The automation team of a large appliance plant builds and maintains its own transport fleet. It needs a driverless vehicle that drives under a loaded container, lifts it off its stand, carries it through the hall and sets it down elsewhere. It will build 40 a year.

The hall is indoors, dry and dusty, 5 to 35 °C, with level concrete. People walk in the aisles. The vehicle must turn on the spot and find its way without floor markings. The battery must come clear of the vehicle's side for a hoist without covers being removed, and a flat battery must still accept a charging cable. The team wants catalogue spares and access with ordinary tools.

The team has welding, machining and assembly shops, and regular suppliers for cutting, forming, casting, moulding, printing, coating, electronics and drives.

| Need | Target or limit |
|---|---|
| Load | 1,000 kg; centre up to 100 mm off the middle both ways and 500 mm above its underside |
| Container on its stand | flat underside 650 mm above the floor, 1,200 x 1,000 mm |
| Stand | 1,150 mm between legs; 850 mm between ledges, whose undersides are at 610 mm |
| Lift clear of the stand | at least 50 mm; full stroke within 12 s |
| Turning circle, vehicle | at most 1,900 mm |
| Speed, loaded | at least 1.0 m/s |
| Braking distance from full speed | at most 1 m |
| Floor joints | 4 mm, all wheels staying down |
| Supply and running time | 48 V; 7 h at 550 W average |
| Existing docking charger | 50 A; two sprung side contacts, one above the other, 71 mm apart, centred 114 mm above the floor, with an infrared link between them |
| Empty mass | at most 550 kg |
| Safety | ISO 3691-4; person detection and stopping to PL d |

## Design

**What the load does to four corners**

I budget 400 kg for the vehicle, but a sum over the pieces comes nearer 460 kg, so I size for 460. Loaded, that is 1,460 kg.

The container is stiff and may rock onto three supports. With supports at ±387 and ±317 mm and the load 100 mm off both ways, one then carries 9,810 × (1 + 100/387)/2 = 6.2 kN. That is my lift load. In a stop at 1 m/s² within a bend of 0.3 m/s², the load's centre acts another 51 mm ahead and 15 mm aside. That makes 9,810 × (1 + 115/317)/2 = 6.7 kN, with some 710 N sideways.

**Wheels in the middle, on a frame that can follow the floor**

Driven wheels at one end would be simpler. With the axle 450 mm aft, however, the far corner sweeps a 2,517 mm circle. I put the two driven wheels midway, with casters at all four corners. The outermost scanner hood then sweeps 1,708 mm.

Six wheels on a rigid frame also fail. With the front casters on a 4 mm joint, the driven wheels hang 2 mm clear. So each driven wheel shares a rocker with a front caster, and the rear casters share a beam that pivots crosswise. The frame rests on three points. The driven wheels carry 580/790 × 314/524 = 44% of the weight, about 3,150 N each when loaded.

At the middle of the vehicle this support triangle is 241 mm wide to each side. The combined centre of mass moves 68 mm. Two polyurethane springs under the beam resist heel.

The rocker is 20 mm S355 plate. Its weakest section is at the pivot bore. A caster load of 375 kg gives 3,680 N × 370 mm / 17,400 mm³ = 78 MPa of bending. The caster, 68 mm beside the plate, also twists it; that isn't in this sum.

**Drive force and grip**

A 750 W, 2.4 Nm servo on a 25:1 planetary gearbox gives 54 Nm lasting and 150 Nm peak at a 200 mm wheel. Starting at 1 m/s² needs about (1,460 + 200)/2 × 0.1 = 83 Nm per wheel, with 200 N of rolling resistance assumed. The gearbox is rated at 160 Nm. At 120 rpm the wheel runs at 1.26 m/s, and I limit it to 1.2.

Grip is the tighter limit. With the load in its worst corner, in a bend, I estimate 1,050 N on the lighter driven wheel while it must pass 500 N. That needs a friction of 0.48. With the pads raised, the safety controller therefore limits sideways acceleration to 0.3 m/s².

**Lifting over a battery**

The drive motors reach to 40 mm from the centreline, so the battery cannot lie amidships. It goes behind them, in a bay 298 mm wide.

One central column would have to resist 9,810 N × 0.141 m = 1,387 Nm. With the 66 mm between guide centres that this height leaves at full lift, the guide would see 21 kN. Four columns avoid that. Columns standing on the floor plate would block the battery's way out, so short columns stand on 8 mm shelves above it. The gearboxes clear the battery by 6 mm.

Each column has a Tr30x6 screw, a bronze nut and a 60 mm chromed ram. The motor gives 1.27 × 20 × 0.85 = 21.6 Nm, which at 35% screw efficiency lifts 7.9 kN against the 6.2 needed. The gearbox takes 35 Nm. At 150 rpm the pad rises at 15 mm/s. At this efficiency the screw locks itself, and the motor has a brake as well. The four drives are synchronised electronically.

In its lowest position the nut still has seven turns engaged, so the thread pressure is 6,170/(7 × 254) = 3.5 MPa.

**Energy, and two ways to charge**

Seven hours at 550 W is 3,850 Wh. Lead-acid at 35 Wh/kg, used to 80%, would weigh about 137 kg. A 51.2 V, 100 Ah lithium iron phosphate pack holds 5,120 Wh in 46 kg. It rides in a folded tray on lock-out slides rated at 200 kg a pair. At 690 mm of travel even the pack's connector pins stand 22 mm outside the side panel.

Two copper bars, 197 × 35 mm, lie in an acetal plate at the charger's height. Their ends slope so that the sprung contacts run on. A contactor keeps them dead until the vehicle has docked. The rear cable inlet bypasses that contactor, so it can wake an empty pack.

**Seeing, stopping and wiring**

Safety scanners on two diagonal corners watch all round, and two 3D lidars, which look out through the end caps, locate the vehicle by the hall itself. A stop ramps the drives down at 1 m/s² under a speed monitor, then cuts the torque, opens the contactors and sets the brakes.

Drives and controls sit on one galvanised plate between the bulkheads, cooled by two filtered fans. Main battery leads are 16 mm². Wheel motor cables pass grommets and bow freely to take the rocker's swing. A trough carries the harness to both ends, and panel leads hang in loops so that a panel comes 200 mm away before anything is unplugged.

**Made forty at a time**

Forty a year pays for no press dies or casting patterns. Bulkheads, shelves and covers are laser-cut, and folded where needed. The frame adds sawn 40 × 40 × 3 tube and is welded and powder coated. Welding moves things, so pivot dowel holes, seat threads and cover threads are made in jigs afterwards.

Screws, nuts, rams and glands are turned, and column feet and pivot seats milled. The six corner lenses are printed in yellow resin. The rubber pads do need a simple two-part mould. Motors, gearboxes, wheels, casters, slides, sensors and controls are bought.

**Building it and getting back in**

The lift is a separate welded module on two diagonal dowels:

1. Skirts, lenses, slides, tray and battery go into the lower frame.
2. Rockers, beam, casters and wheels follow, then the wired electrical plate.
3. The module with its four columns is lowered on.
4. Panels, scanners, caps, deck and pads close the vehicle.

Screws and nuts are greased every 500 hours with the pads unscrewed. A nut is renewed at 1.5 mm of end play.

**Check against the brief**

- Load: met in lifting force, 7.9 kN against 6.2; strength isn't shown until the rocker's twist and weld fatigue and the shelves' bending are worked out. Grip at the worst load position is to be tested; if it slips, ramp and speed must come down.
- Container height: met. Lowered pads are at 614 mm, but the eye bolts reach 623 mm, which leaves 27 mm.
- Stand: met. The vehicle is 1,030 mm wide over the hoods, the pads span 744 mm, and the deck band's top is at 592 mm.
- Lift: met. Pads rise to 714 mm, 64 mm clear; 95/15 + 5/2 = 8.8 s.
- Turning circle: met, 1,708 mm.
- Speed: met, 1.2 m/s.
- Braking distance: 1.2²/2 = 0.72 m on the ramp, which leaves 0.28/1.2 = 0.23 s to respond; that time is to be worked out, and the stop to be tested loaded.
- Floor joints: the travel suffices, as 4 mm over 520 mm tilts the beam 0.4° of its 1.5°, and a rocker as little of its 2°; wheel contact when empty is to be tested.
- Supply and running time: met with 48 V drives and pack, using 75% of it at 550 W; the average draw itself is to be tested.
- Docking charger, cable charging and battery access: met; bars 71 mm apart around 114 mm, 80 A contactor, 60 A inlet, pack 22 mm clear.
- Mass: met on the estimate of 460 kg; to be weighed.
- Temperature and dust: the electrical bay's heat is to be worked out; to be tested at 35 °C with dusty filters.
- Safety: scanners, controller, monitor and brake relay are rated PL d; the drives' STO still needs a stated level. ISO 3691-4 isn't shown; the whole chain is to be validated.
- Spares and tools: hex keys open the covers, a strap wrench the pads; makers of the bought parts are still to be named.

These weak spots remain. Ground clearance is only 20 mm. At 1.2 m/s with pads raised, bends need a 4.8 m radius. With the load forward, I estimate that the rear casters lift beyond 1.9 m/s²; the spring brakes give 1.4. If those brakes fall in at full speed, an empty vehicle skids, and in a bend the lighter wheel of a loaded one must pass 4 × 25/0.1 = 1,000 N on some 1,050 N at worst. That stays open: the brakes' torque or timing must change. A drive motor's tail overlaps its floor opening by 10 mm, so it must be tilted out.

design.py (build123d, millimetres) builds the pieces and their assembly, and ends with product, the parts list, where each made piece names the folder of its shop programs. Its other words: bodies: what moves as one, the first standing still; joins: how the copies of a body hold; joints: a tree, each at 0 in the pose drawn; stops: copies that meet at the end of a range; couples: gears, screws, belts and cables; rolls: how it runs on the floor; cables: drawn only; order: each copy with the way it comes from, and how far; show: about six seconds of the product at work; along: threaded on before the wire is fixed; bends: pressed aside as the other moves; carries: the load of its use; yearly: how many are made in a year; spec: the ratings, loads, sizes and flows of such a product; drives: what moves each axis; tools: tool points with their payload; tolerances: datums, sizes and fits that matter, by piece. Part 1 of 5:

FILE: design.py
"""Lifting automated guided vehicle for 1,000 kg: two driven wheels on rockers, four casters, four screw lift columns.

X runs forward to the end with the switches, the battery drawer is on the -Y side. Side frames, skirts and caps repeat after half a turn about Z.
"""
from functools import cache
from math import atan2, ceil, cos, degrees, hypot, radians, sin, sqrt, tan

from build123d import *


# ---------------------------------------------------------------- body and covers
HALF_L, HALF_W, CORNER = 650, 440, 78
HEM_Z, SKIRT_Z, CAP_Z, SHOULDER_Z, DECK_Z = 20, 133, 496, 540, 590
BEVEL, TOP_CORNER = 47, 33
SKIN, SEAM, MITRE = 2, 0.4, 1.2  # sheet, half of the gap between two covers, edge set-back at an open corner
CAP_SEAM_X, DECK_X, DECK_Y = 467, 449, 380
DECK_CORNER, CORNER_GAP, CAP_MITRE_X = 51, 6, 437  # the deck's corners are cut off, and the caps' meet behind them
V_TOP, V_FOOT, V_Z = 311, 108, 293
BAND_MID, BAND_KNEE_Y, BAND_TOP, BAND_SHOULDER, BAND_FOOT, BAND_Z = 217, 108, 120, 102, 89, 502
SKIRT_PLAIN_X, SKIRT_SCANNER_X = 470, 477
NOTCH_X, NOTCH_Y, NOTCH_Z = 523, 316, 224
UPPER_LIGHT = dict(z=(471, CAP_Z), side=(379, 402), end=(295, 271))  # heights; ends at the lower and the upper edge
LOWER_LIGHT = dict(z=(109, SKIRT_Z), side=(528, 545), end=(295, 272))
LENS_T, LENS_SLOT = 5, 2.4
LENS_FLANGE, LENS_SCREW, LENS_RIB, LENS_FOOT, LENS_SOLE = 10, (20, 20), (20, 4), (410, 16), 4  # behind the covers
RING_D, DISC_D, RING_T = 220, 175, 4
DISC_PCD, CARRIER_PCD, LID_PCD, CARRIER_D, RING_BOARD_PCD = 140, 282, 412, 300, 156
RING_BOARD_D, RING_BOARD_BORE = 224, 136
EYE_X, EYE_Y = 539, 275
LIDAR_X, LIDAR_HOLES, LIDAR_NOTCH, LIDAR_FLARE = 574, (48, 36), 48, (34, 33)
CAMERA_SLOT, CAMERA_SLOT_Z, CAMERA_TILT, CAMERA_BACK = (56, 42), 490, 25, (569, 518)
SOUNDER, ANTENNA, STOP, ISOLATOR = (-223, 365), (-66, 364), (71, 363), (176, 363)
PANEL_HOLE, PANEL_KEY = 22.3, (3.2, 24.1)  # IEC 60947-5-1 mounting hole; its key notch, wide and overall
SOCKETS, SOUNDER_HOLES, ANTENNA_PCD = [(71, 275), (176, 275)], 70, 66
BUTTONS = {"Reset": (176, 363), "Start": (236, 363)}  # on the rear panel, beside its stop button
INLET, INLET_THREAD, INLET_DEPTH = (-176, 300), 32, 45  # for the charging cable, on the rear panel
RANGER, RANGER_WINDOW, RANGER_PITCH, RANGER_DEPTH = (109, 114), (34, 16), 46, 23
FANS, FAN_PITCH, GUARD_SIZE = [(92, 250), (266, 357)], 61.5, 75
CHARGER, CHARGER_SIZE, CHARGER_T, CHARGER_RAMP, CHARGER_PITCH = (340, 114), (214, 124), 12, (30, 6), 180
CHARGER_WINDOW = (74, -50, 58)  # in the panel behind the plate: half width, lower and upper edge
BAR_SIZE, BAR_T, BAR_PITCH, BAR_SCREWS = (197, 35), 8, 71, (-59, 35)
CLAMP_SCREWS = [(318, 216), (350, 216)]
DOOR_X, DOOR_Z, DOOR_GAP = (-475, -183), (81, 355), 1.5
DOOR_TAB, DOOR_NOTCH = (-478, -444, 322, 369), (-390, -266, 75)
DOOR_SCREWS = [(x, z) for x in (-438, -215) for z in (109, 330)]
HANDLE, HANDLE_PLATE, HANDLE_PITCH, HANDLE_DISH = (-328, 267), (124, 88), (104, 70), (110, 56)
LATCH = (-467, 352)

# ---------------------------------------------------------------- frame
BASE_Z, BASE_T, RIB_T, WALL_T, SHELF_T, TUBE, TUBE_WALL, TUBE_R = 22, 8, 6, 3, 8, 40, 3, 6
FLOOR_Z = BASE_Z + BASE_T
FRAME_Y = HALF_W - SKIN - TUBE  # inner faces of the side frames
END_X, REAR_RIB_X, FRONT_RIB_X, BATTERY_WALL_Y = 477, -173, 262, 215  # faces toward the middle
POST_X, RAIL_Z, HANGER_Z, WING_Z, WALL_Z = (-159, 187), 425, 268, 465, 535
RIB_Z, PLATE_Z = 362, 215
SHORT_SILL_H = 30  # passes under the charging contacts' cover
SHELF_Z, SHELF_Y = RIB_Z + SHELF_T, 395
TOP_Z = DECK_Z - SKIN - TUBE / 2  # axes of the top tubes
TOP_CROSS_X, TOP_CROSS_Y, DECK_BAR, DECK_BAR_Y, DECK_LEDGE = 480, 385, (14, 12), 390, (20, 8)
TOP_RAIL_Y, TOP_TIE_X = LID_PCD / 2, LID_PCD / 2 * cos(radians(30))
CLEAT, CLEAT_HOLE = (55, 30, 25), EYE_X - TOP_CROSS_X - TUBE / 2
OUTER_CLEAT_Y, INNER_CLEAT_Y, PLATE_CLEAT_Y = 375, 240, 170  # the inner cleats lie along their bulkheads, clear of battery and rocker seats
RIB_CABLE_Y, RIB_CABLE_Z = 90, 318  # windows for the lift motors' cables
MODULE_DOWEL, MODULE_DOWEL_L, MODULE_DOWEL_X = 8, 24, 18  # in two cleats across the diagonal; they locate the lift module
LEAD_CLAMPS = [[(x, y) for x in (inner + 23, END_X + 19)] for inner, y in ((FRONT_RIB_X, ISOLATOR[0]), (-REAR_RIB_X, INLET[0]))]  # on each shelf: the isolator's and the inlet's leads

# Cover screws, ISO 10642 M3, as (along the face, height). Their threads are drilled in one jig, once both frames are welded and dowelled together.
COVER_SCREW, SINK_D, SINK_HOLE = 3, 6.72, 4.1
FLANGE_SCREWS = [(494, 425), (494, 156)]
SKIRT_SIDE_SCREWS = [(497, 112), (497, 51)]
SILL_Z, SILL_SCREW_X, RAIL_SCREW_X = 46, (-454, 460), 272
POST_SCREW_Z = [(SILL_Z, 315), (SILL_Z, 284, 329)]
HANGER_SCREW_Z = (285, 301)
SIDE_SCREWS = ([(s * x, z) for s in (-1, 1) for x, z in FLANGE_SCREWS + [(RAIL_SCREW_X, RAIL_Z)]] + [(x, SILL_Z) for x in SILL_SCREW_X]
               + [(x, z) for x, heights in zip(POST_X, POST_SCREW_Z) for z in heights] + [(0, HANGER_SCREW_Z[0])])
SIDE_CAP_SCREWS = [(x, RAIL_Z) for x in (*POST_X, 0)] + [(0, HANGER_SCREW_Z[1])]
BAND_SCREWS = [(-80, 512), (80, 512)]
END_SCREWS = [(y, z) for y in (-310, -20, 20, 310) for z in (160, 290, 442)]
CORNER_SCREWS = {-1: [(v, z) for v in (-43, 43) for z in (230, 442)], 1: [(-43, 442), (43, 442)]}  # plain corner, scanner corner
SKIRT_SCREWS = [(s * y, z) for s in (-1, 1) for y, z in ((334, 102), (179, 103), (21, 103), (212, 76), (65, 76))]
END_CAP_SCREWS = [(-236, 516), (236, 516)]
CAP_TOP_SCREW_Y, SIDE_CAP_TOP_SCREWS = (-305, 0, 305), [(-352, -386), (352, -386)]
HATCH, HATCH_Y, HATCH_LAP = 144, 50, 18  # under each wheel drive: width, inner end, overlap of its cover

# ---------------------------------------------------------------- scanner outriggers: X runs out from the corner face
HOOD_T, HOOD_Z, HOOD_HALF, HOOD_BACK, HOOD_SIDE_X, HOOD_NOSE, HOOD_NOSE_HALF = 4, 223, 82, -46, 71, 116, 45
HOOD_SIDE_Z, HOOD_NOSE_Z = 151, 188
HOOD_SCREWS, HOOD_CABLE, GROMMET_D = [(-33, v) for v in (-42, -20, 20, 42)], (-25, 0), 18  # screwed from above, inside the lens
HOOD_DOWELS, HOOD_DOWEL = [(-38, -60), (-38, 60)], 6  # the hood slides in until its two slots end on the dowels
CRADLE_T, CRADLE_X, SCANNER_Z, SCANNER_X = 4, (10, 71), 191, 55
CRADLE_SHIM = 1  # room on each side of the cradle
CRADLE_SCREWS = [(62, 174), (42, 163), (20, 176)]  # pivot and two clamps
SCANNER_SCREWS = [(x, v) for x in (26, 60) for v in (-30, 30)]
FENDER_T, FENDER_Z, FENDER_W, FENDER_NOSE = 4, 88, 106, 106
FENDER_LEG = 58  # welded flat on the skirt

# ---------------------------------------------------------------- running gear
WHEEL_D, WHEEL_W, WHEEL_Y, WHEEL_PCD, WHEEL_RATIO = 200, 65, 385, 56, 25
AXLE_Z = WHEEL_D / 2
# The frame rests on the two rocker pins and on the sprung beam; the driven wheels carry 44% of the weight.
# Rated load: 1,000 kg, its centre within 100 of the middle both ways and at most 500 above the raised pads.
# With the pads raised the safety controller holds bends to 0.3 m/s2 sideways: R 4.8 m at 1.2 m/s, R 0.8 m at 0.5 m/s.
# Within these limits, in a stop at 1 m/s2, a driven wheel keeps 1,400 N on the straight and 1,050 N in a bend, where it must pass 500 N; no caster carries over 375 kg.
# The rear casters stay down to 1.9 m/s2, and the brakes give 1.4. Beyond that the frame nods onto its buffers, before the skirts reach the floor.
PIVOT_X, ROCK, BEAM_ROCK, ARM_Y, ARM_T, ARM_HEAD = 210, 2, 1.5, 328, 20, 144
NOSE_D, GEARBOX_PCD, GEARBOX_L = 95, 112, 113
BOSS_D, BOSS_L, PIN_D, PIN_L, BUSH_D, BUSH_L, BUSH_FLANGE = 55, 60, 30, 128, 34, 22, 2
SEAT_T, SEAT_W, SEAT_FOOT, SEAT_FOOT_T, SEAT_TOP, SEAT_HOLES = 30, 50, 92, 17, 28, (76, 15)
SEAT_DOWEL, SEAT_DOWEL_L, DOWEL_GRIP = 8, 20, 0.02  # one under each seat's bore; a dowel's tight hole is DOWEL_GRIP smaller, its free one as much larger
SEAT_OFFSET = BOSS_L / 2 + BUSH_FLANGE + 0.3 + SEAT_T / 2
CASTER_X, CASTER_Y, CASTER_D, CASTER_H, CASTER_TRAIL, CASTER_HOLES, CASTER_PLATE_T = 552, 260, 100, 135, 28, (60, 95), 10
CASTER_TREAD, CASTER_WELL = 30, 180  # each of the twin wheels; the opening that they swivel in
BUFFER_H, ROCKER_BUFFER_X, BEAM_BUFFER_Y = 20, (-135, 440), 110
# Two springs, squeezed by 1.8, resist the frame's heel with 630 N m before a buffer meets; the empty vehicle keeps all six wheels down on a step of 5.
BEAM_SPRING, BEAM_SPRING_Y = (25, 25), 140  # diameter and free height
MUDGUARD_T, MUDGUARD_Y, MUDGUARD_TOP, MUDGUARD_SIDE, MUDGUARD_FOOT = 1.5, (343, 436), (47, 222), (118, 151), 19
MOTOR_750 = dict(size=80, length=165, spigot=70, pcd=90, shaft=19, screw=6)
MOTOR_400 = dict(size=60, length=150, spigot=50, pcd=70, shaft=14, screw=5)

# ---------------------------------------------------------------- lift columns: Z from the shelf, X toward the middle
PAD_X, PAD_Y, PAD_D, PAD_T, PAD_RINGS, PAD_GROOVE = 387, 317, 110, 21, (32, 66), 3
# The drive's own position limits end the stroke, at 2 mm/s over the last 5; the sensors back them up and give the zero.
STROKE, OVERRUN, LEAD, LIFT_RATIO = 100, 2, 6, 20  # the hard stops lie OVERRUN beyond the limit sensors
PAD_DISC_D, PAD_DISC_T, PAD_STUD, PAD_STUD_L = 100, 10, 16, 22
FOOT, FOOT_T, FOOT_BOLTS, FOOT_SPIGOT, FOOT_DROP, FOOT_RISE = 116, 17, 96, 60, 11, 4
RADIAL_D, RADIAL_Z, THRUST_D, THRUST_Z, THRUST_H, LIP_D = 35, -FOOT_DROP, 47, 3, 15, 30  # 6003 and 51205
BARREL_D, BARREL_BORE, BARREL_L, TIE_PCD, DOWEL_R = 80, 66, 158, 92, 36.5
GLAND_D, GLAND_SPIGOT, GUIDE_D, GUIDE_L, WIPER_D, WIPER_L = 114, 6, 65, 30, 70, 7
GLAND_Z, GLAND_TOP = FOOT_T + BARREL_L, DECK_Z - SHELF_Z
# Each corner of the deck is screwed to a nut plate that lies in a groove of the gland, where it floats by DECK_FLOAT every way
DECK_PCD, DECK_FLOAT, NUT_PLATE, NUT_PLATE_T = 114, 3.5, 108, 5
GLAND_NECK, GLAND_LIP, GLAND_LIP_T, GLAND_SHOULDER = 76, 90, 1.6, GLAND_TOP - SKIN - NUT_PLATE_T
DECK_HOLE = GLAND_LIP + 2 * DECK_FLOAT
SCREW_D, SCREW_TOP, SCREW_END, SCREW_STUB, COLLAR_D, COLLAR_T, RELIEF_D, RELIEF_L = 30, 180, -65, 14, 38, 6, 22.5, 10  # Tr30x6; its collar is the nut's lower stop
THREAD_CORE, CREST_PLAY = SCREW_D - LEAD, 0.5  # ISO 2904: D1 = 24; the roots clear the crests, d3 = 23 on the screw and D4 = 31 in the nut
THREAD_ANGLE, THREAD_TIP = 30, 2  # of both grooves; their width at the root leaves 0.14 of end play, within 7H/7e
NUT_Z, NUT_L, NUT_D, NUT_FLANGE, NUT_PCD = 26, 50, 42, 12, 51
RAM_D, RAM_Z, RAM_TOP, RAM_ROOM, RAM_ROOM_Z = 60, NUT_Z + NUT_FLANGE, GLAND_TOP + OVERRUN + 1, 36, 184
RAM_COLLAR_D, RAM_COLLAR_Z = 64, GLAND_Z - GLAND_SPIGOT - STROKE - OVERRUN  # the upper stop, under the gland's spigot
# Lithium grease EP2, every 500 hours: under the unscrewed pad for thread and guides, in the foot for the 51205. A nut is renewed at 1.5 mm of end play.
NIPPLE, GREASE_WAY, RAM_NIPPLE, FOOT_NIPPLE = (6, 8), 5, (0, 14.5), (12, 10)  # thread and its depth
KEY_W, KEY_L, KEY_Z, KEY_X = 14, 22, 52, (27.5, 47.5)
DRIVE_KEY, DRIVE_KEY_L, DRIVE_KEY_Z = 5, 32, -40  # DIN 6885 A
LIFT_MOTOR_X, LIFT_MOTOR_Z, SENSOR_STRIP_T, SENSOR_L = 90, -41, 2, 40

# ---------------------------------------------------------------- battery drawer and electrics
DRAWER_TRAVEL, SLIDE_T, SLIDE_H, SLIDE_Y, SLIDE_Z = 690, 19, 76, (-430, 370), 163
SHIM_T, DRAWER_OVERRUN = 2, 1  # shims of 0.5 to 3.5 fit the rails to the welded bay; the drawer can be pushed so far past its latch
SLIDE_SCREW_Y, RUNNER_SCREW_Y = (-330, -130, 100, 330), (-390, -220, -40, 150)
BAY_X = (-END_X + REAR_RIB_X - RIB_T) / 2
LATCH_L, LATCH_HOLE, LATCH_FLATS, LATCH_SQUARE, LATCH_PLAY, CAM_T = 26, 10.3, 8.8, 5, 0.1, 4
KEEPER_RAMP = (4, 22)  # draws the drawer in by so much, over so much of the keeper's edge
TRAY_T, TRAY_Z, TRAY_SIDE_Z, TRAY_FRONT_Z, TRAY_STOP_Z, TRAY_END_Y = 3, 85, 203, 345, 115, 192
BAY_HALF = (END_X + REAR_RIB_X - RIB_T) / 2
TRAY_HALF = BAY_HALF - SHIM_T - SLIDE_T
DRAWER_BUFFER, DRAWER_BUFFER_AT = (15, 25), (-100, 102)  # squeezed by 2, it holds the cam on its keeper
BATTERY_Y, BATTERY_W, BATTERY_H, BATTERY_SCREWS, PLUG_Z = (-411, TRAY_END_Y - TRAY_T), 232, 205, [(-180, 108), (100, 108)], 240
PLATE_T, PLATE_X, PLATE_Y = 4, (REAR_RIB_X + 5, FRONT_RIB_X - 5), 340
MOTOR_GROMMETS = [(75, s * y) for s in (1, -1) for y in (95, 56)]  # for each wheel motor's power and encoder cables
CONNECTOR, CONNECTOR_WINDOW, CONNECTOR_HOLES = (-371, 215), (28, 60), (30, 80)  # in the rocker bulkhead, for the service panel's plug
TROUGH_X, TROUGH_HALF, TROUGH_T, TROUGH_SCREW_X = 450, 62, 1.5, (REAR_RIB_X - 17, FRONT_RIB_X + 20)
BOARD_SIZE, BOARD_HOLES, BOARD_T, BOARD_AT, STANDOFF_L = (100, 150), (90, 140), 1.6, (165, -258), 10
DIN_RAIL_AT, DIN_RAIL_L = (165, 262), 150
# Units on the electrical plate: body, pitch of the screws, places
UNITS = {
    "Fuse holder": ((96, 36, 30), (84, 0), [(-110, 305)]),
    "Terminal block": ((96, 50, 34), (84, 0), [(-110, 232), (-110, -45)]),
    "Contactor": ((84, 58, 64), (70, 0), [(-110, 120), (-110, 38)]),
    "Charge contactor": ((84, 58, 64), (70, 0), [(-110, -118)]),
    "Precharge unit": ((100, 36, 36), (88, 0), [(0, -68)]),
    "Fuse block": ((100, 44, 36), (88, 0), [(0, -118)]),
    "Brake relay": ((100, 36, 60), (88, 0), [(0, 68)]),
    "Speed monitor": ((100, 44, 60), (88, 0), [(0, 118)]),
    "Converter": ((92, 140, 38), (70, 128), [(-110, -258)]),
    "Wheel drive": ((140, 50, 100), (128, 30), [(20, 175), (20, -175)]),
    "Lift drive": ((140, 36, 85), (128, 0), [(20, 240), (20, -240), (20, 300), (20, -300)]),
    "Brake resistor": ((140, 60, 24), (128, 40), [(20, 0)]),
    "Computer": ((124, 190, 56), (100, 178), [(165, 55)]),
    "Radio unit": ((110, 90, 30), (98, 60), [(165, -105)]),
}
UNIT_FOOT = 3

PITCH = {3: 0.5, 4: 0.7, 5: 0.8, 6: 1, 8: 1.25, 10: 1.5, 12: 1.75, 16: 2}
CLEAR = {3: 3.4, 4: 4.8, 5: 5.5, 6: 6.6, 8: 9}
CLINCH_M3, CLINCH_M4, CLINCH_M6, STANDOFF_M3 = 4.2, 5.4, 8.7, 4.2
CUT, UP = Mode.SUBTRACT, (Align.CENTER, Align.CENTER, Align.MIN)


# ================================================================ faces and features
def across(z):
    return Plane.XY.offset(z)


def side_face(depth=0, side=-1):
    """A long side, seen from outside, depth below the skin."""
    return Plane(origin=(0, side * (HALF_W - depth), 0), x_dir=(-side, 0, 0), z_dir=(0, side, 0))


def end_face(depth=0):
    return Plane.YZ.offset(HALF_L - depth)


def corner_face(side, depth=0):
    """A cut corner of the front end, seen from outside."""
    out = Vector(1, side, 0).normalized()
    return Plane(origin=Vector(HALF_L - CORNER / 2, side * (HALF_W - CORNER / 2), 0) - out * depth, x_dir=(-side, 1, 0), z_dir=out)


def round_the_end(depth, right_x, left_x):
    """The plan of the front end, depth below the skin, from right_x on the -Y side to left_x on the +Y side."""
    x, y, c = HALF_L - depth, HALF_W - depth, CORNER - depth * (2 - sqrt(2))
    return [(right_x, -y), (x - c, -y), (x, c - y), (x, y - c), (x - c, y), (left_x, y)]


def circle_of(diameter, count, start=0):
    return [(diameter / 2 * cos(radians(start + k * 360 / count)), diameter / 2 * sin(radians(start + k * 360 / count))) for k in range(count)]


def grid(pitch_x, pitch_y, at=(0, 0)):
    return sorted({(at[0] + i * pitch_x / 2, at[1] + j * pitch_y / 2) for i in (-1, 1) for j in (-1, 1)})


def mirrored(points):
    """The whole outline from its half at positive first coordinates."""
    return points + [(-a, b) for a, b in reversed(points)]


def outline(plane, points, radius=0):
    with BuildSketch(plane) as sketch:
        turn = sum(a[0] * b[1] - a[1] * b[0] for a, b in zip(points, points[1:] + points[:1]))
        Polygon(*(points if turn > 0 else points[::-1]), align=None)
        if radius:
            fillet(sketch.vertices(), radius)
    return sketch.sketch


def window(a0, a1, b0, b1, radius=0, mode=CUT):
    """A rectangle between two corners in the open sketch."""
    with Locations(((a0 + a1) / 2, (b0 + b1) / 2)):
        if radius:
            RectangleRounded(abs(a1 - a0), abs(b1 - b0), radius, mode=mode)
        else:
            Rectangle(abs(a1 - a0), abs(b1 - b0), mode=mode)


def pierce(points, diameter):
    with Locations(*points):
        Circle(diameter / 2, mode=CUT)


def block(x0, x1, y0, y1, z0, z1, mode=Mode.ADD):
    with Locations(((x0 + x1) / 2, (y0 + y1) / 2, (z0 + z1) / 2)):
        Box(abs(x1 - x0), abs(y1 - y0), abs(z1 - z0), mode=mode)


def rod(diameter, z0, z1, points=((0, 0),), plane=Plane.XY, mode=Mode.ADD):
    with Locations(*[plane.location * Pos(a, b, min(z0, z1)) for a, b in points]):
        Cylinder(diameter / 2, abs(z1 - z0), align=UP, mode=mode)


def drill(plane, points, diameter, depth):
    rod(diameter, -depth, 0, points, plane, CUT)


def countersink(plane, points, thickness=SKIN):
    """Holes for the cover screws."""
    depth = (SINK_D - SINK_HOLE) / 2
    drill(plane, points, SINK_HOLE, thickness)
    with Locations(*[plane.location * Pos(a, b, -depth) for a, b in points]):
        Cone(SINK_HOLE / 2, SINK_D / 2, depth, align=UP, mode=CUT)


def tap_blind(plane, points, size, depth):
    """A blind thread; the core hole goes three pitches deeper."""
    drill(plane, points, size, depth)
    drill(plane, points, round(size - PITCH[size] + 0.01, 1), depth + 3 * PITCH[size])


def turned(*profile, mode=Mode.ADD):
    """Revolves (diameter, z) points about Z."""
    revolve(outline(Plane.XZ, [(d / 2, z) for d, z in profile]), Axis.Z, mode=mode)


def bent(plane, points, thickness, radius):
    """The section of a folded sheet: points run anticlockwise along its outside, radius is the inner one."""
    path = [Vector(p) for p in points]
    normals = [Vector(a.Y - b.Y, b.X - a.X).normalized() for a, b in zip(path, path[1:])]
    inside = [p + (m + n) * (thickness / (1 + m.dot(n))) for p, m, n in zip(path, normals[:1] + normals, normals + normals[-1:])]
    with BuildSketch(plane) as section:
        with BuildLine():
            FilletPolyline(*path, radius=radius + thickness)
            FilletPolyline(*inside, radius=radius)
            Line(path[0], inside[0])
            Line(path[-1], inside[-1])
        make_face()
    return section.sketch


def edge_plane(origin, outward, normal=(0, 0, 1)):
    """The plane of a sheet at one of its edges: Y points over the edge, Z is the outside."""
    return Plane(origin=origin, x_dir=Vector(outward).cross(Vector(normal)), z_dir=normal)


def fold(plane, x0, x1, angle, thickness, radius):
    """Adds a bend along the plane's X axis, away from the outside. Returns the plane of the flange."""
    outer, a = radius + thickness, radians(angle)
    section = Plane(origin=plane.origin, x_dir=plane.x_dir, z_dir=-plane.y_dir)
    revolve(outline(section, [(x0, -thickness), (x1, -thickness), (x1, 0), (x0, 0)]), Axis(plane.origin - plane.z_dir * outer, -plane.x_dir), angle)
    return Plane(origin=plane.from_local_coords((0, outer * sin(a), outer * (cos(a) - 1))), x_dir=plane.x_dir, z_dir=plane.y_dir * sin(a) + plane.z_dir * cos(a))


def flange(plane, x0, x1, length, thickness, radius):
    """A square edge flange; length is measured over the outside."""
    leg, straight = fold(plane, x0, x1, 90, thickness, radius), length - radius - thickness
    extrude(outline(leg, [(x0, 0), (x1, 0), (x1, straight), (x0, straight)]), -thickness)


def set_back(run, radius=SKIN):
    """How far the top bend of a bevel starts inside its sharp edge."""
    return (radius + SKIN) * tan(atan2(DECK_Z - SHOULDER_Z, run) / 2)


def bevelled_flap(edge, run, leg, top, shoulder, foot, radius=SKIN):
    """Folds a bevel and an upright leg from the sharp top edge. top, shoulder, foot: the flap's two ends there. Returns the bevel's plane."""
    drop = DECK_Z - SHOULDER_Z
    slope, length, first = degrees(atan2(drop, run)), hypot(run, drop), set_back(run, radius)
    second = (radius + SKIN) * tan(radians(90 - slope) / 2)
    bevel = fold(edge.shift_origin(edge.origin - edge.y_dir * first), *top, slope, SKIN, radius)
    flat = length - first - second
    extrude(outline(bevel, [(top[0], 0), (top[1], 0), (shoulder[1], flat), (shoulder[0], flat)]), -SKIN)
    wall = fold(Plane(origin=bevel.origin + bevel.y_dir * flat, x_dir=bevel.x_dir, z_dir=bevel.z_dir), *shoulder, 90 - slope, SKIN, radius)
    extrude(outline(wall, [(shoulder[0], 0), (shoulder[1], 0), (foot[1], leg - second), (foot[0], leg - second)]), -SKIN)
    return bevel


def light_cut(light, side, gap, depth=8):
    """Cuts the opening of a corner light, which runs from the long side round to the end; gap widens its slanted ends."""
    (z0, z1), (s0, s1), (e0, e1) = light["z"], light["side"], light["end"]
    near_x, near_y = HALF_L - CORNER - 10, HALF_W - CORNER - 10
    block(near_x, HALF_L + 1, side * near_y, side * (HALF_W + 1), z0, z1, CUT)
    extrude(outline(side_face(0, side), [(-side * x, z) for x, z in ((s0 - gap, z0), (near_x, z0), (near_x, z1), (s1 - gap, z1))]), -depth, mode=CUT)
    extrude(outline(end_face(), [(side * y, z) for y, z in ((e0 - gap, z0), (near_y, z0), (near_y, z1), (e1 - gap, z1))]), -depth, mode=CUT)


def camera_opening():
    with BuildSketch(end_face()) as slot:
        with Locations((0, CAMERA_SLOT_Z)):
            SlotOverall(*CAMERA_SLOT, rotation=90)
    extrude(slot.sketch, -8, mode=CUT)


def lens_screws(light):
    return [(s * LENS_SCREW[0], light["z"][0] - LENS_SCREW[1]) for s in (-1, 1)]


def flange_screws(points, side):
    return [(-side * x, z) for x, z in points]


# ================================================================ covers
def side_panel_outline():
    """Shared by both long sides: the V of the cap, the lights, the skirts and the scanner notch."""
    edge, top, foot = HALF_L - CORNER - MITRE, CAP_Z - SEAM, SKIRT_Z + SEAM
    light_z, (light_low, light_high) = UPPER_LIGHT["z"][0], UPPER_LIGHT["side"]
    upper = mirrored([(V_FOOT + SEAM, V_Z - SEAM), (V_TOP + SEAM, top), (light_high, top), (light_low, light_z), (edge, light_z)][::-1])
    return upper + [(-edge, NOTCH_Z), (-NOTCH_X, NOTCH_Z), (-NOTCH_X, foot), (SEAM - SKIRT_SCANNER_X, foot), (SEAM - SKIRT_SCANNER_X, HEM_Z),
                    (SKIRT_PLAIN_X - SEAM, HEM_Z), (SKIRT_PLAIN_X - SEAM, foot), (edge, foot)]


def door_outline(gap=0):
    (x0, x1), (z0, z1), (tab0, tab1, tab_z0, tab_z1) = DOOR_X, DOOR_Z, DOOR_TAB
    return [(x0 - gap, z0 - gap), (x1 + gap, z0 - gap), (x1 + gap, z1 + gap), (tab1 + gap, z1 + gap), (tab1 + gap, tab_z1 + gap),
            (tab0 - gap, tab_z1 + gap), (tab0 - gap, tab_z0 - gap), (x0 - gap, tab_z0 - gap)]


def make_service_panel():
    with BuildPart() as panel:
        with BuildSketch(side_face()):
            add(outline(Plane.XY, side_panel_outline()))
            add(outline(Plane.XY, door_outline(DOOR_GAP)), mode=CUT)
            window(-SKIRT_SCANNER_X - 1, DOOR_X[0], DOOR_Z[0] - DOOR_GAP, SKIRT_Z + SEAM)
            window(*DOOR_NOTCH, DOOR_Z[0])
            window(CHARGER[0] - CHARGER_WINDOW[0], CHARGER[0] + CHARGER_WINDOW[0], CHARGER[1] + CHARGER_WINDOW[1], CHARGER[1] + CHARGER_WINDOW[2], 6)
            pierce(grid(CHARGER_PITCH, 0, CHARGER), CLEAR[6])
            pierce(FANS, 66)
            pierce([p for fan in FANS for p in grid(FAN_PITCH, FAN_PITCH, fan)], CLEAR[4])
        extrude(amount=-SKIN)
        countersink(side_face(), SIDE_SCREWS + CLAMP_SCREWS)
    return panel.part


def make_plain_panel():
    with BuildPart() as panel:
        extrude(outline(side_face(), side_panel_outline()), -SKIN)
        countersink(side_face(), SIDE_SCREWS)
    return panel.part


def end_panel(switches, openings=()):
    """An end with its two corner wings; openings: (points, diameter)."""
    wing = (HALF_L - CORNER + MITRE / sqrt(2), HALF_W - MITRE / sqrt(2))
    with BuildPart() as panel:
        path = [(wing[0], -wing[1]), *round_the_end(0, 0, 0)[2:4], wing]
        extrude(bent(across(SKIRT_Z + SEAM), path, SKIN, SKIN), CAP_Z - SKIRT_Z - 2 * SEAM, dir=(0, 0, 1))
        block(NOTCH_X, HALF_L + 1, NOTCH_Y, HALF_W + 1, SKIRT_Z, NOTCH_Z, CUT)
        camera_opening()
        for side in (-1, 1):
            light_cut(UPPER_LIGHT, side, 0)
            countersink(corner_face(side), CORNER_SCREWS[side])
        countersink(end_face(), END_SCREWS)
        for points, diameter in [(switches, PANEL_HOLE), *openings]:
            drill(end_face(), points, diameter, SKIN)
        for y, z in switches:
            block(HALF_L - SKIN, HALF_L, y - PANEL_KEY[0] / 2, y + PANEL_KEY[0] / 2, z, z + PANEL_KEY[1] - PANEL_HOLE / 2, CUT)
    return panel.part


ANTENNA_SCREWS = [(ANTENNA[0] + y, ANTENNA[1] + z) for y, z in circle_of(ANTENNA_PCD, 2)]


def make_front_panel():
    return end_panel([STOP, ISOLATOR], [(SOCKETS, 20.5), ([SOUNDER], 62), (grid(SOUNDER_HOLES, SOUNDER_HOLES, SOUNDER), CLEAR[4]), ([ANTENNA], 14), (ANTENNA_SCREWS, CLINCH_M4)])


def make_rear_panel():
    """Second stop button, reset and start buttons and the inlet for the charging cable"""
    return end_panel([STOP, *BUTTONS.values()], [([INLET], INLET_THREAD + 0.5)])


def make_skirt():
    with BuildPart() as skirt:
        path = round_the_end(0, SKIRT_PLAIN_X + SEAM, SKIRT_SCANNER_X + SEAM)
        extrude(bent(across(HEM_Z), path, SKIN, SKIN), SKIRT_Z - SEAM - HEM_Z, dir=(0, 0, 1))
        light_cut(LOWER_LIGHT, -1, 2.4)
        with BuildSketch(end_face()):
            with Locations(RANGER):
                Rectangle(*RANGER_WINDOW)
        extrude(amount=-SKIN, mode=CUT)
        countersink(end_face(), SKIRT_SCREWS)
        for side in (-1, 1):
            countersink(side_face(0, side), flange_screws(SKIRT_SIDE_SCREWS, side))
    return skirt.part


CAP_CORNER = DECK_X + DECK_Y - DECK_CORNER + CORNER_GAP  # x + y along the caps' edges at a corner of the deck


def cap_mitre(side):
    """The seam between side cap (-1) and end cap (1) on the top, from the deck's corner to the bevel."""
    return [(CAP_MITRE_X + side * SEAM, CAP_CORNER - CAP_MITRE_X - side * SEAM), (CAP_SEAM_X + side * SEAM, HALF_W - BEVEL - 2 * SKIN)]


def make_side_cap():
    half = CAP_SEAM_X - SEAM
    with BuildPart() as cap:
        path = [(-DECK_Y - SEAM, DECK_Z), (BEVEL - HALF_W, DECK_Z), (-HALF_W, SHOULDER_Z), (-HALF_W, V_Z + SEAM)]
        extrude(bent(Plane.YZ, path, SKIN, SKIN), half, both=True)
        for s in (-1, 1):
            waste = [(V_FOOT - SEAM, V_Z + SEAM), (half, V_Z + SEAM), (half, CAP_Z + SEAM), (V_TOP - SEAM, CAP_Z + SEAM)]
            extrude(outline(side_face(), [(s * x, z) for x, z in waste]), -SKIN, mode=CUT)
            inner, outer = cap_mitre(-1)
            extrude(outline(across(DECK_Z), [(s * x, -y) for x, y in (inner, outer, (half, DECK_Y))]), -SKIN, mode=CUT)
            extrude(outline(across(DECK_Z), [(s * x, -y) for x, y in (inner, outer, (CAP_CORNER - outer[1], outer[1]))]), -SKIN)
        countersink(side_face(), SIDE_CAP_SCREWS)
        countersink(across(DECK_Z), SIDE_CAP_TOP_SCREWS)
        drill(side_face(), BAND_SCREWS, CLINCH_M3, SKIN)
    return cap.part


def make_end_cap():
    """One blank: the top and five bevelled flaps."""
    top_x, top_y, leg = HALF_L - BEVEL, HALF_W - BEVEL, SHOULDER_Z - CAP_Z - SEAM
    corner_run = (2 * BEVEL + TOP_CORNER - CORNER) / sqrt(2)
    x, y = top_x - set_back(BEVEL), top_y - set_back(BEVEL)
    diagonal = top_x + top_y - TOP_CORNER - set_back(corner_run) * sqrt(2)
    half = [(DECK_X + SEAM, CAP_CORNER - DECK_X - SEAM), *cap_mitre(1), (CAP_SEAM_X + SEAM, y), (diagonal - y, y), (x, diagonal - x)]
    with BuildPart() as cap:
        extrude(outline(across(DECK_Z), half + [(a, -b) for a, b in reversed(half)]), -SKIN)
        top, shoulder = diagonal - x - 1, HALF_W - CORNER - MITRE
        bevel = bevelled_flap(edge_plane((top_x, 0, DECK_Z), (1, 0, 0)), BEVEL, leg, (-top, top), (-shoulder, shoulder), (-shoulder, shoulder))
        for side in (-1, 1):
            top, shoulder = (x + y - diagonal) / sqrt(2) - 1, CORNER / sqrt(2) - MITRE * 1.6
            edge = edge_plane((top_x - TOP_CORNER / 2, side * (top_y - TOP_CORNER / 2), DECK_Z), Vector(1, side, 0).normalized())
            bevelled_flap(edge, corner_run, leg, (-top, top), (-shoulder, shoulder), (-shoulder, shoulder))
            top, shoulder = (sorted((side * (CAP_SEAM_X + SEAM), side * end)) for end in (diagonal - y - 1, HALF_L - CORNER - MITRE))
            bevelled_flap(edge_plane((0, side * top_y, DECK_Z), (0, side, 0)), BEVEL, leg, top, shoulder, shoulder)
        # keyhole for the lidar, open down the bevel
        drill(across(DECK_Z), [(LIDAR_X, 0)], LIDAR_NOTCH + 4, SKIN)
        block(LIDAR_X, top_x + 3, -LIDAR_NOTCH / 2, LIDAR_NOTCH / 2, DECK_Z - 10, DECK_Z, CUT)
        extrude(outline(bevel, mirrored([(LIDAR_NOTCH / 2, 0), LIDAR_FLARE])), -SKIN, mode=CUT)
        camera_opening()
        countersink(end_face(), END_CAP_SCREWS)
        countersink(across(DECK_Z), [(TOP_CROSS_X, v) for v in CAP_TOP_SCREW_Y])
        drill(across(DECK_Z), [(EYE_X, -EYE_Y), (EYE_X, EYE_Y)], CLEAR[8], SKIN)
    return cap.part


LID_SCREWS = circle_of(CARRIER_PCD, 6, 30) + circle_of(LID_PCD, 6, 30)
CORNERS = [(1, 1), (1, -1), (-1, 1), (-1, -1)]
NUT_PLATE_SCREWS = circle_of(DECK_PCD, 4, 45)[1:]
PAD_SCREWS = [(i * (PAD_X + x), j * (PAD_Y + y)) for i, j in CORNERS for x, y in NUT_PLATE_SCREWS]


def make_deck():
    with BuildPart() as deck:
        with BuildSketch() as blank:
            Rectangle(2 * (DECK_X - SEAM), 2 * (DECK_Y - SEAM))
            chamfer(blank.vertices(), DECK_CORNER - 2 * SEAM)
            pierce(grid(2 * PAD_X, 2 * PAD_Y), DECK_HOLE)
            pierce([(0, 0)], RING_D)
            pierce(LID_SCREWS, CLEAR[4])
        extrude(amount=-SKIN)
        countersink(Plane.XY, PAD_SCREWS)
    return deck.part


def make_nut_plate():
    """Slides into a gland's groove, open toward the deck's corner; the gland's lip holds it down"""
    with BuildPart() as plate:
        with BuildSketch() as blank:
            RectangleRounded(NUT_PLATE, NUT_PLATE, 14)
            Circle(GLAND_NECK / 2 + DECK_FLOAT, mode=CUT)
            Rectangle(NUT_PLATE, GLAND_NECK + 2 * DECK_FLOAT, 45, (Align.MIN, Align.CENTER), CUT)
            fillet(blank.vertices().sort_by(Axis((0, 0, 0), (1, 1, 0)))[-2:], 2)
            pierce(NUT_PLATE_SCREWS, COVER_SCREW)
        extrude(amount=NUT_PLATE_T)
    return plate.part


BAND_GAP = 0.1  # to the side caps
BAND_EDGE_Y = HALF_W - BEVEL + SKIN * tan(atan2(DECK_Z - SHOULDER_Z, BEVEL) / 2)


def band_edge(y):
    """The point of the band's slanted edge at y."""
    return BAND_MID + (BAND_TOP - BAND_MID) * (y - BAND_KNEE_Y) / (HALF_W - BEVEL - SKIN - BAND_KNEE_Y), y


def make_band():
    """Lies on the deck, and ends at its seams."""
    x, y = band_edge(DECK_Y - SEAM)
    with BuildPart() as band:
        with BuildSketch(across(DECK_Z + SKIN)):
            add(outline(Plane.XY, mirrored([(x, -y), (BAND_MID, -BAND_KNEE_Y), (BAND_MID, BAND_KNEE_Y), (x, y)])))
            pierce([(0, 0)], RING_D)
        extrude(amount=-SKIN)
        countersink(across(DECK_Z + SKIN), LID_SCREWS)
    return band.part


def make_band_end():
    """Folds down over a side cap, and comes off with it."""
    run = HALF_W + SKIN + BAND_GAP - BAND_EDGE_Y
    with BuildPart() as end:
        extrude(outline(across(DECK_Z + SKIN), mirrored([(x, -y) for x, y in (band_edge(DECK_Y + SEAM), (BAND_TOP, BAND_EDGE_Y - set_back(run, 2 * SKIN)))])), -SKIN)
        ends = [(-half, half) for half in (BAND_TOP, BAND_SHOULDER, BAND_FOOT)]
        bevelled_flap(edge_plane((0, -BAND_EDGE_Y, DECK_Z + SKIN), (0, -1, 0)), run, SHOULDER_Z + SKIN - BAND_Z, *ends, radius=2 * SKIN)
        countersink(side_face(-SKIN - BAND_GAP), BAND_SCREWS)
    return end.part


def make_light_ring():
    with BuildPart() as ring:
        with BuildSketch():
            Circle(RING_D / 2 - SEAM)
            Circle(DISC_D / 2 + SEAM, mode=CUT)
        extrude(amount=RING_T)
    return ring.part


def make_centre_disc():
    with BuildPart() as disc:
        with BuildSketch():
            Circle(DISC_D / 2)
        extrude(amount=RING_T)
        countersink(across(RING_T), circle_of(DISC_PCD, 6, 30), RING_T)
    return disc.part


def make_ring_carrier():
    """Under the deck; the LEDs shine through its slots"""
    middle = (RING_D + DISC_D) / 4
    with BuildPart() as carrier:
        with BuildSketch():
            Circle(CARRIER_D / 2)
            with PolarLocations(0, 6):
                SlotArc(Edge.make_circle(middle, start_angle=7, end_angle=53), 14, mode=CUT)
            pierce([(0, 0)], 110)
            pierce(circle_of(DISC_PCD, 6, 30) + circle_of(CARRIER_PCD, 6, 30), COVER_SCREW)
            pierce(circle_of(RING_BOARD_PCD, 6), STANDOFF_M3)
        extrude(amount=-WALL_T)
    return carrier.part


def round_the_corner(side, depth, side_x, end_y):
    path = round_the_end(depth, side_x, side_x)
    return path[:3] + [(HALF_L - depth, -end_y)] if side < 0 else [(HALF_L - depth, end_y)] + path[3:]


def corner_strip(side, depth, thickness, z0, z1, side_x, end_y):
    """Adds a strip that follows one corner, depth below the skin."""
    extrude(bent(across(z0), round_the_corner(side, depth, side_x, end_y), thickness, 1), z1 - z0, dir=(0, 0, 1))


RAIL_TOP, LENS_POST = RAIL_Z + TUBE / 2, SKIN + STANDOFF_L  # where a lens is screwed: on the side rail, and on two standoffs so deep below the skin


def lens_foot_screw(side):
    return [(LENS_FOOT[0], side * (HALF_W - LENS_FOOT[1]))]


def lens(light, side):
    """Two light bars with a slot between them, a rib along their back and a flange behind the frame's corner."""
    (z0, z1), (s0, s1), (e0, e1) = light["z"], light["side"], light["end"]
    low, high, middle = z0 + SEAM, z1 - SEAM, (z0 + z1) / 2
    with BuildPart() as bars:
        corner_strip(side, 0, LENS_T, low, high, s0, e1)
        extrude(outline(side_face(0, side), [(-side * x, z) for x, z in ((s0 - 1, z0), (s0 + 0.8, z0), (s1 + 0.8, z1), (s0 - 1, z1))]), -LENS_T, mode=CUT)
        extrude(outline(end_face(), [(side * y, z) for y, z in ((e1 - 1, z0), (e0 + 0.8, z0), (e1 + 0.8, z1), (e1 - 1, z1))]), -LENS_T, mode=CUT)
        block(s0, HALF_L, side * e1, side * HALF_W, middle - LENS_SLOT / 2, middle + LENS_SLOT / 2, CUT)
        posts = [(corner_face(side), v) for v in (-45, 0, 45)] + [(end_face(), side * (e0 + 6))]
        posts += [(side_face(0, side), -side * x) for x in range(s1 + 6, HALF_L - CORNER - 10, 70)]
        with Locations(*[face.location * Pos(v, middle, 1.25 - LENS_T) for face, v in posts]):
            Box(4, LENS_SLOT + 2, 2.5)
        front, back = (round_the_corner(side, depth, s0 + 8, e0 + 4) for depth in (LENS_T - 1, LENS_T + LENS_RIB[0]))
        extrude(outline(across(low), front + back[::-1]), LENS_RIB[1])
        extrude(outline(corner_face(side, LENS_T), mirrored([(30, z0 - LENS_SCREW[1] - 8), (30, low + LENS_RIB[1])])), -LENS_FLANGE)
        drill(corner_face(side, LENS_T), lens_screws(light), CLEAR[3] + 0.3, LENS_FLANGE)
        drill(corner_face(side, LENS_T), lens_screws(light), STANDOFF_M3 + 0.8, LENS_POST - LENS_T)
        if light is UPPER_LIGHT:  # a foot under the long tail
            block(LENS_FOOT[0] - 8, LENS_FOOT[0] + 8, side * (HALF_W - LENS_T), side * (FRAME_Y + TUBE_R), RAIL_TOP, low + LENS_RIB[1])
            rod(CLEAR[3] + 0.6, RAIL_TOP, high, lens_foot_screw(side), mode=CUT)
            rod(8, RAIL_TOP + LENS_SOLE, high, lens_foot_screw(side), mode=CUT)
    return bars.part


def make_right_lens():
    return lens(UPPER_LIGHT, -1)


def make_left_lens():
    return lens(UPPER_LIGHT, 1)


def make_skirt_lens():
    return lens(LOWER_LIGHT, -1)


def led_strip(light):
    """Behind the lens of the -Y corner, level with z = 0."""
    with BuildPart() as strip:
        corner_strip(-1, LENS_T, 2, -5, 5, light["side"][1] + 4, light["end"][0] + 4)
    return strip.part


# ---------------------------------------------------------------- scanner outriggers
def make_scanner_hood():
    r = 2 * HOOD_T
    with BuildPart() as hood:
        with BuildSketch(across(HOOD_Z)) as top:
            half = [(HOOD_BACK, HOOD_HALF - r), (HOOD_SIDE_X, HOOD_HALF - r), (HOOD_SIDE_X + 6, HOOD_NOSE_HALF), (HOOD_NOSE - r, HOOD_NOSE_HALF)]
            add(outline(Plane.XY, half + [(x, -y) for x, y in reversed(half)]))
            fillet(top.vertices().filter_by(lambda v: abs(v.X - HOOD_SIDE_X - 6) < 0.1), 18)
            pierce(HOOD_SCREWS, CLINCH_M6)
            pierce([HOOD_CABLE], GROMMET_D)
            for x, y in HOOD_DOWELS:
                with Locations((HOOD_BACK, y)):
                    SlotCenterToCenter(2 * (x - HOOD_BACK), HOOD_DOWEL + 0.2, mode=CUT)
        extrude(amount=-HOOD_T)
        flange(edge_plane((HOOD_NOSE - r, 0, HOOD_Z), (1, 0, 0)), -HOOD_NOSE_HALF, HOOD_NOSE_HALF, HOOD_Z - HOOD_NOSE_Z, HOOD_T, HOOD_T)
        for side in (-1, 1):
            flange(edge_plane((0, side * (HOOD_HALF - r), HOOD_Z), (0, side, 0)), *sorted((side * HOOD_BACK, side * HOOD_SIDE_X)), HOOD_Z - HOOD_SIDE_Z, HOOD_T, HOOD_T)
        with BuildSketch(Plane.XZ):  # the cradle tilts about the first screw to level the scan plane
            pivot = CRADLE_SCREWS[0]
            with Locations(pivot):
                Circle(CLEAR[4] / 2)
            for (x, z), length in zip(CRADLE_SCREWS[1:], (11, 17)):
                with Locations((x, z)):
                    SlotOverall(length, CLEAR[4], rotation=degrees(atan2(z - pivot[1], x - pivot[0])) + 90)
        extrude(amount=HOOD_HALF, both=True, mode=CUT)
    return hood.part


def make_scanner_cradle():
    half, top, foot = HOOD_HALF - HOOD_T - CRADLE_SHIM, SCANNER_Z + CRADLE_T, HOOD_SIDE_Z + 2
    with BuildPart() as cradle:
        extrude(bent(Plane.YZ.offset(CRADLE_X[0]), [(half, foot), (half, top), (-half, top), (-half, foot)], CRADLE_T, CRADLE_T), CRADLE_X[1] - CRADLE_X[0], dir=(1, 0, 0))
        drill(across(top), SCANNER_SCREWS, CLEAR[5], CRADLE_T)
        drill(Plane.XZ.offset(half), CRADLE_SCREWS, 4, 2 * half)
    return cradle.part


def make_cradle_shim():
    """Slips in beside the cradle. It is also cut from 0.5, 0.8 and 1.2 sheet, and picked so that the loosened cradle tilts freely"""
    with BuildPart() as shim:
        with BuildSketch():
            window(*CRADLE_X, HOOD_SIDE_Z + 2, SCANNER_Z - CRADLE_T - 1, 3, Mode.ADD)
            pierce(CRADLE_SCREWS, CLEAR[4])
        extrude(amount=CRADLE_SHIM / 2, both=True)
    return shim.part

def make_scanner_fender():
    """The round plate on the skirt that guards the scanner's window from below."""
    root, centre = 2 * FENDER_T, FENDER_NOSE - FENDER_W / 2
    with BuildPart() as fender:
        with BuildSketch(across(FENDER_Z)):
            with Locations((centre, 0)):
                Circle(FENDER_W / 2)
            window(-root, root, -FENDER_W, FENDER_W)
            window(root, centre, -FENDER_W / 2, FENDER_W / 2, mode=Mode.ADD)
        extrude(amount=-FENDER_T)
        flange(edge_plane((root, 0, FENDER_Z), (-1, 0, 0)), -FENDER_W / 2, FENDER_W / 2, FENDER_LEG, FENDER_T, FENDER_T)
    return fender.part


# ---------------------------------------------------------------- charging contacts
def ramps():
    """Both ends fall away, so that the charger's sprung contacts run on."""
    half, (run, fall) = CHARGER_SIZE[0] / 2, CHARGER_RAMP
    for s in (-1, 1):
        extrude(outline(Plane.XZ, [(s * (half - run), CHARGER_T), (s * half, CHARGER_T - fall), (s * half, CHARGER_T)]), CHARGER_SIZE[1], both=True, mode=CUT)


CHARGER_R, CHARGER_SEAT, LINK_SEAT, LINK_HOLE, BAR_PLAY, BAR_SINK = 4, (13, 7), (12, 3), 8.2, 0.3, 13.44
BAR_BOSS, BAR_BOSS_HOLE = 11, 12  # the bars reach through the plate, so that their nuts clamp on copper
BAR_STUDS = [(s * x, s * BAR_PITCH / 2) for s in (1, -1) for x in BAR_SCREWS]
STUD_COVER_DEPTH, STUD_COVER_WALL, STUD_COVER_SEAT = 24, 2, 4
STUD_COVER_SCREWS, STUD_COVER_THREAD, LEAD_NOTCH, LEAD_NOTCH_X = grid(110, 0), 7.5, (14, 21), (-14, 11)


def make_charging_plate():
    with BuildPart() as plate:
        with BuildSketch():
            RectangleRounded(*CHARGER_SIZE, CHARGER_R)
            pierce(BAR_STUDS, BAR_BOSS_HOLE)
            pierce([(0, 0)], LINK_HOLE)
        extrude(amount=CHARGER_T)
        with BuildSketch(across(CHARGER_T)):
            with GridLocations(0, BAR_PITCH, 1, 2):
                RectangleRounded(BAR_SIZE[0] + 2 * BAR_PLAY, BAR_SIZE[1] + 2 * BAR_PLAY, CHARGER_R + BAR_PLAY)
        extrude(amount=-BAR_T, mode=CUT)
        drill(across(CHARGER_T), grid(CHARGER_PITCH, 0), CLEAR[6], CHARGER_T)
        drill(across(CHARGER_T), grid(CHARGER_PITCH, 0), *CHARGER_SEAT)
        drill(across(CHARGER_T), [(0, 0)], *LINK_SEAT)
        tap_blind(Plane(origin=(0, 0, 0), x_dir=(1, 0, 0), z_dir=(0, 0, -1)), STUD_COVER_SCREWS, COVER_SCREW, STUD_COVER_THREAD)
        ramps()
    return plate.part


def make_contact_bar():
    with BuildPart() as bar:
        with BuildSketch(across(CHARGER_T)):
            RectangleRounded(*BAR_SIZE, CHARGER_R)
        extrude(amount=-BAR_T)
        rod(BAR_BOSS, 0, CHARGER_T - BAR_T, [(x, 0) for x in BAR_SCREWS])
        with Locations(*[(x, 0, CHARGER_T) for x in BAR_SCREWS]):
            CounterSinkHole(CLEAR[6] / 2, BAR_SINK / 2, counter_sink_angle=90)  # ISO 10642 M6
        ramps()
    return bar.part


def make_stud_cover():
    """Insulates the bars' studs, nuts and lugs from the frame, and lines the panel's window"""
    (half, low, high), t, (notch_w, notch_depth) = CHARGER_WINDOW, STUD_COVER_WALL, LEAD_NOTCH
    with BuildPart() as cover:
        with BuildSketch():
            window(1 - half, half - 1, low + 1, high - 1, 5, Mode.ADD)
        extrude(amount=-STUD_COVER_DEPTH)
        offset(amount=-t, openings=cover.faces().sort_by(Axis.Z)[-1])
        rod(8 + 2 * t, -STUD_COVER_DEPTH, 0, STUD_COVER_SCREWS)
        rod(8, -STUD_COVER_DEPTH, -STUD_COVER_SEAT, STUD_COVER_SCREWS, mode=CUT)
        drill(Plane.XY, STUD_COVER_SCREWS, CLEAR[3] + 0.4, STUD_COVER_SEAT)
        drill(Plane.XY, [(0, 0)], LINK_HOLE + 1, STUD_COVER_DEPTH)
        with BuildSketch(Plane.XZ.offset(-high)):
            for x in LEAD_NOTCH_X:
                window(x - notch_w / 2, x + notch_w / 2, -notch_depth, notch_depth, 5, Mode.ADD)
        extrude(amount=2 * t, mode=CUT)
    return cover.part


# ================================================================ lower frame, welded
PIVOTS = [Pos(PIVOT_X, ARM_Y, AXLE_Z) * Rot(90, 0, 0), Pos(PIVOT_X, -ARM_Y, AXLE_Z) * Rot(90, 0, 0), Pos(-CASTER_X, 0, AXLE_Z) * Rot(0, 0, 90) * Rot(90, 0, 0)]
SEATS = [pivot * Pos(0, 0, s * SEAT_OFFSET) * Rot(-90, 0, 0) for pivot in PIVOTS for s in (-1, 1)]
SEAT_SCREWS = [seat * Pos(x, y, FLOOR_Z + SEAT_FOOT_T - AXLE_Z) for seat in SEATS for x, y in grid(*SEAT_HOLES)]
BUFFERS = [(x, s * ARM_Y) for s in (1, -1) for x in ROCKER_BUFFER_X] + [(-CASTER_X, s * BEAM_BUFFER_Y) for s in (1, -1)]
BEAM_SPRINGS = [(-CASTER_X, s * BEAM_SPRING_Y) for s in (1, -1)]
CASTERS = [(x, y) for x in (CASTER_X, -CASTER_X) for y in (CASTER_Y, -CASTER_Y)]
ARM_SLOT = (ARM_Y - ARM_T / 2 - 6, ARM_Y + ARM_T / 2 + 6)
ARCH_Y, ARCH_Z = (CASTER_Y - 62, CASTER_Y + 62), 114
WHEEL_WELL_Y = ARM_Y - 36
PIVOT_RIB_Y, PIVOT_RIB_Z = 254, FLOOR_Z + 110
HATCH_SCREWS = [(s * (HATCH + HATCH_LAP) / 2, y) for s in (-1, 1) for y in (HATCH_Y + 20, WHEEL_WELL_Y - 25)]
MUDGUARD_SCREWS = [(s * (MUDGUARD_SIDE[0] + 11), y) for s in (-1, 1) for y in (MUDGUARD_Y[0] + 10, FRAME_Y - 10)]


def make_base_plate():
    """The seats' dowel holes and threads are made in one jig after welding, and their lands stay bare."""
    end = round_the_end(SKIN + 0.5, 0, 0)[1:-1]
    with BuildPart() as plate:
        with BuildSketch():
            add(outline(Plane.XY, end + [(-x, -y) for x, y in end], 6))
            for s in (-1, 1):
                window(-WHEEL_D / 2 - 10, WHEEL_D / 2 + 10, s * WHEEL_WELL_Y, s * (HALF_W + 70), 60)
                window(-HATCH / 2, HATCH / 2, s * HATCH_Y, s * ARM_Y, 12)  # motor and gearbox come out downward
                pierce([(x, s * y) for x, y in HATCH_SCREWS], COVER_SCREW)
                pierce([(x, s * y) for x, y in MUDGUARD_SCREWS], 5)
            window(FRONT_RIB_X + 40, END_X - 35, -190, 190, 50)
            pierce(CASTERS, CASTER_WELL)
            pierce([(at.position.X, at.position.Y) for at in SEAT_SCREWS] + BUFFERS + BEAM_SPRINGS, 8)
            pierce([(at.position.X, at.position.Y) for at in SEATS], SEAT_DOWEL + DOWEL_GRIP)
        extrude(amount=BASE_T)
    return plate.part


def make_drive_hatch():
    """Shuts the floor under a wheel drive."""
    with BuildPart() as hatch:
        with BuildSketch(across(BASE_Z)):
            window(-HATCH / 2 - HATCH_LAP, HATCH / 2 + HATCH_LAP, HATCH_Y - HATCH_LAP, WHEEL_WELL_Y, 6, Mode.ADD)
        extrude(amount=-SKIN)
        countersink(Plane.XY.offset(BASE_Z - SKIN).rotated((0, 180, 0)), HATCH_SCREWS)
    return hatch.part


def make_wheel_guard():
    """Keeps what the tyre throws out of the electrical bay."""
    (top_x, top), (side_x, side), t = MUDGUARD_TOP, MUDGUARD_SIDE, MUDGUARD_T
    with BuildPart() as guard:
        path = mirrored([(side_x, FLOOR_Z + 2 * t), (side_x, side), (top_x, top)])
        extrude(bent(Plane.XZ.offset(-MUDGUARD_Y[0]), path, t, t), MUDGUARD_Y[1] - MUDGUARD_Y[0], dir=(0, 1, 0))
        for s in (-1, 1):
            leg = edge_plane((s * (side_x - t), 0, FLOOR_Z + 2 * t), (0, 0, -1), (-s, 0, 0))
            flange(leg, *sorted(s * y for y in MUDGUARD_Y), MUDGUARD_FOOT + t, t, t)
        drill(across(FLOOR_Z + t), MUDGUARD_SCREWS, CLEAR[5] + 1, t)
    return guard.part


def make_rear_bulkhead():
    edge, ear = HALF_W - SKIN - WALL_T, RAIL_Z + TUBE / 2
    with BuildPart() as rib:
        with BuildSketch():
            add(outline(Plane.XY, mirrored([(edge, FLOOR_Z), (edge, ear), (FRAME_Y, ear), (FRAME_Y, RIB_Z)])))
            for s in (-1, 1):
                window(s * ARCH_Y[0], s * ARCH_Y[1], 0, ARCH_Z, 20)
                window(s * 25, s * 215, 205, 320, 20)
                window(s * 245, s * 375, 215, 320, 20)
                window(s * 70, s * 165, 60, 130, 20)
            near, far, (rise, run), z = LATCH_L - HALF_W - LATCH_PLAY, LATCH_L - HALF_W + 2 * CAM_T + 1, KEEPER_RAMP, LATCH[1] + 2  # keeper of the drawer latch
            add(outline(Plane.XY, [(near, z + 8), (near, z), (near - rise, z - run), (near - rise, z - 30), (far, z - 30), (far, z + 8)], 2), mode=CUT)
            pierce([(y, SLIDE_Z) for y in SLIDE_SCREW_Y], CLEAR[6])
        extrude(amount=RIB_T)
    return rib.part


def make_battery_bulkhead():
    with BuildPart() as rib:
        with BuildSketch():
            window(-FRAME_Y, FRAME_Y, FLOOR_Z, RIB_Z, mode=Mode.ADD)
            for s in (-1, 1):
                window(s * 25, s * (2 * RIB_CABLE_Y + 10), RIB_CABLE_Z - 60, RIB_CABLE_Z + 24, 15)
                window(s * 40, s * 290, 60, 125, 20)
                window(s * (BATTERY_WALL_Y + 35), s * (FRAME_Y - 25), PLUG_Z - 15, RIB_CABLE_Z, 15)  # the battery's cables pass on the left
            pierce([(y, SLIDE_Z) for y in SLIDE_SCREW_Y], CLEAR[6])
        extrude(amount=RIB_T)
    return rib.part


def make_rocker_bulkhead():
    with BuildPart() as rib:
        with BuildSketch():
            window(-FRAME_Y, FRAME_Y, FLOOR_Z, RIB_Z, mode=Mode.ADD)
            for s in (-1, 1):
                window(s * ARM_SLOT[0], s * ARM_SLOT[1], 48, RIB_Z + 20, 6)
                window(s * 25, s * (2 * RIB_CABLE_Y + 10), RIB_CABLE_Z - 60, RIB_CABLE_Z + 24, 15)
                window(s * 40, s * 215, 70, 160, 20)
                window(s * (PIVOT_RIB_Y - RIB_T / 2 - 0.15), s * (PIVOT_RIB_Y + RIB_T / 2 + 0.15), 0, PIVOT_RIB_Z)  # stands over the pivot rib
                window(s * 215, s * 285, 190, 320, 20)
            with Locations(CONNECTOR):
                RectangleRounded(*CONNECTOR_WINDOW, 3, mode=CUT)
            pierce(grid(*CONNECTOR_HOLES, CONNECTOR), 4)
        extrude(amount=RIB_T)
    return rib.part


def make_front_bulkhead():
    with BuildPart() as rib:
        with BuildSketch():
            add(outline(Plane.XY, mirrored([(ARCH_Y[0], FLOOR_Z), (ARCH_Y[0], ARCH_Z), (ARM_SLOT[0], ARCH_Z + 60), (ARM_SLOT[0], RIB_Z)])))
            for s in (-1, 1):
                window(s * 25, s * 150, 90, 300, 20)
                window(s * 180, s * 275, 200, 320, 20)
        extrude(amount=RIB_T)
    return rib.part


def make_front_pillar():
    edge, ear = HALF_W - SKIN - WALL_T, RAIL_Z + TUBE / 2
    with BuildPart() as pillar:
        with BuildSketch():
            Polygon((ARM_SLOT[1], FLOOR_Z), (edge, FLOOR_Z), (edge, ear), (FRAME_Y, ear), (FRAME_Y, RIB_Z), (ARM_SLOT[1], RIB_Z), align=None)
        extrude(amount=RIB_T / 2, both=True)
    return pillar.part


def make_spine():
    with BuildPart() as spine:
        with BuildSketch():
            window(REAR_RIB_X, FRONT_RIB_X, FLOOR_Z, PLATE_Z, mode=Mode.ADD)
            pierce([(x, (FLOOR_Z + PLATE_Z) / 2) for x in (-90, 35, 180)], 90)
        extrude(amount=RIB_T / 2, both=True)
    return spine.part
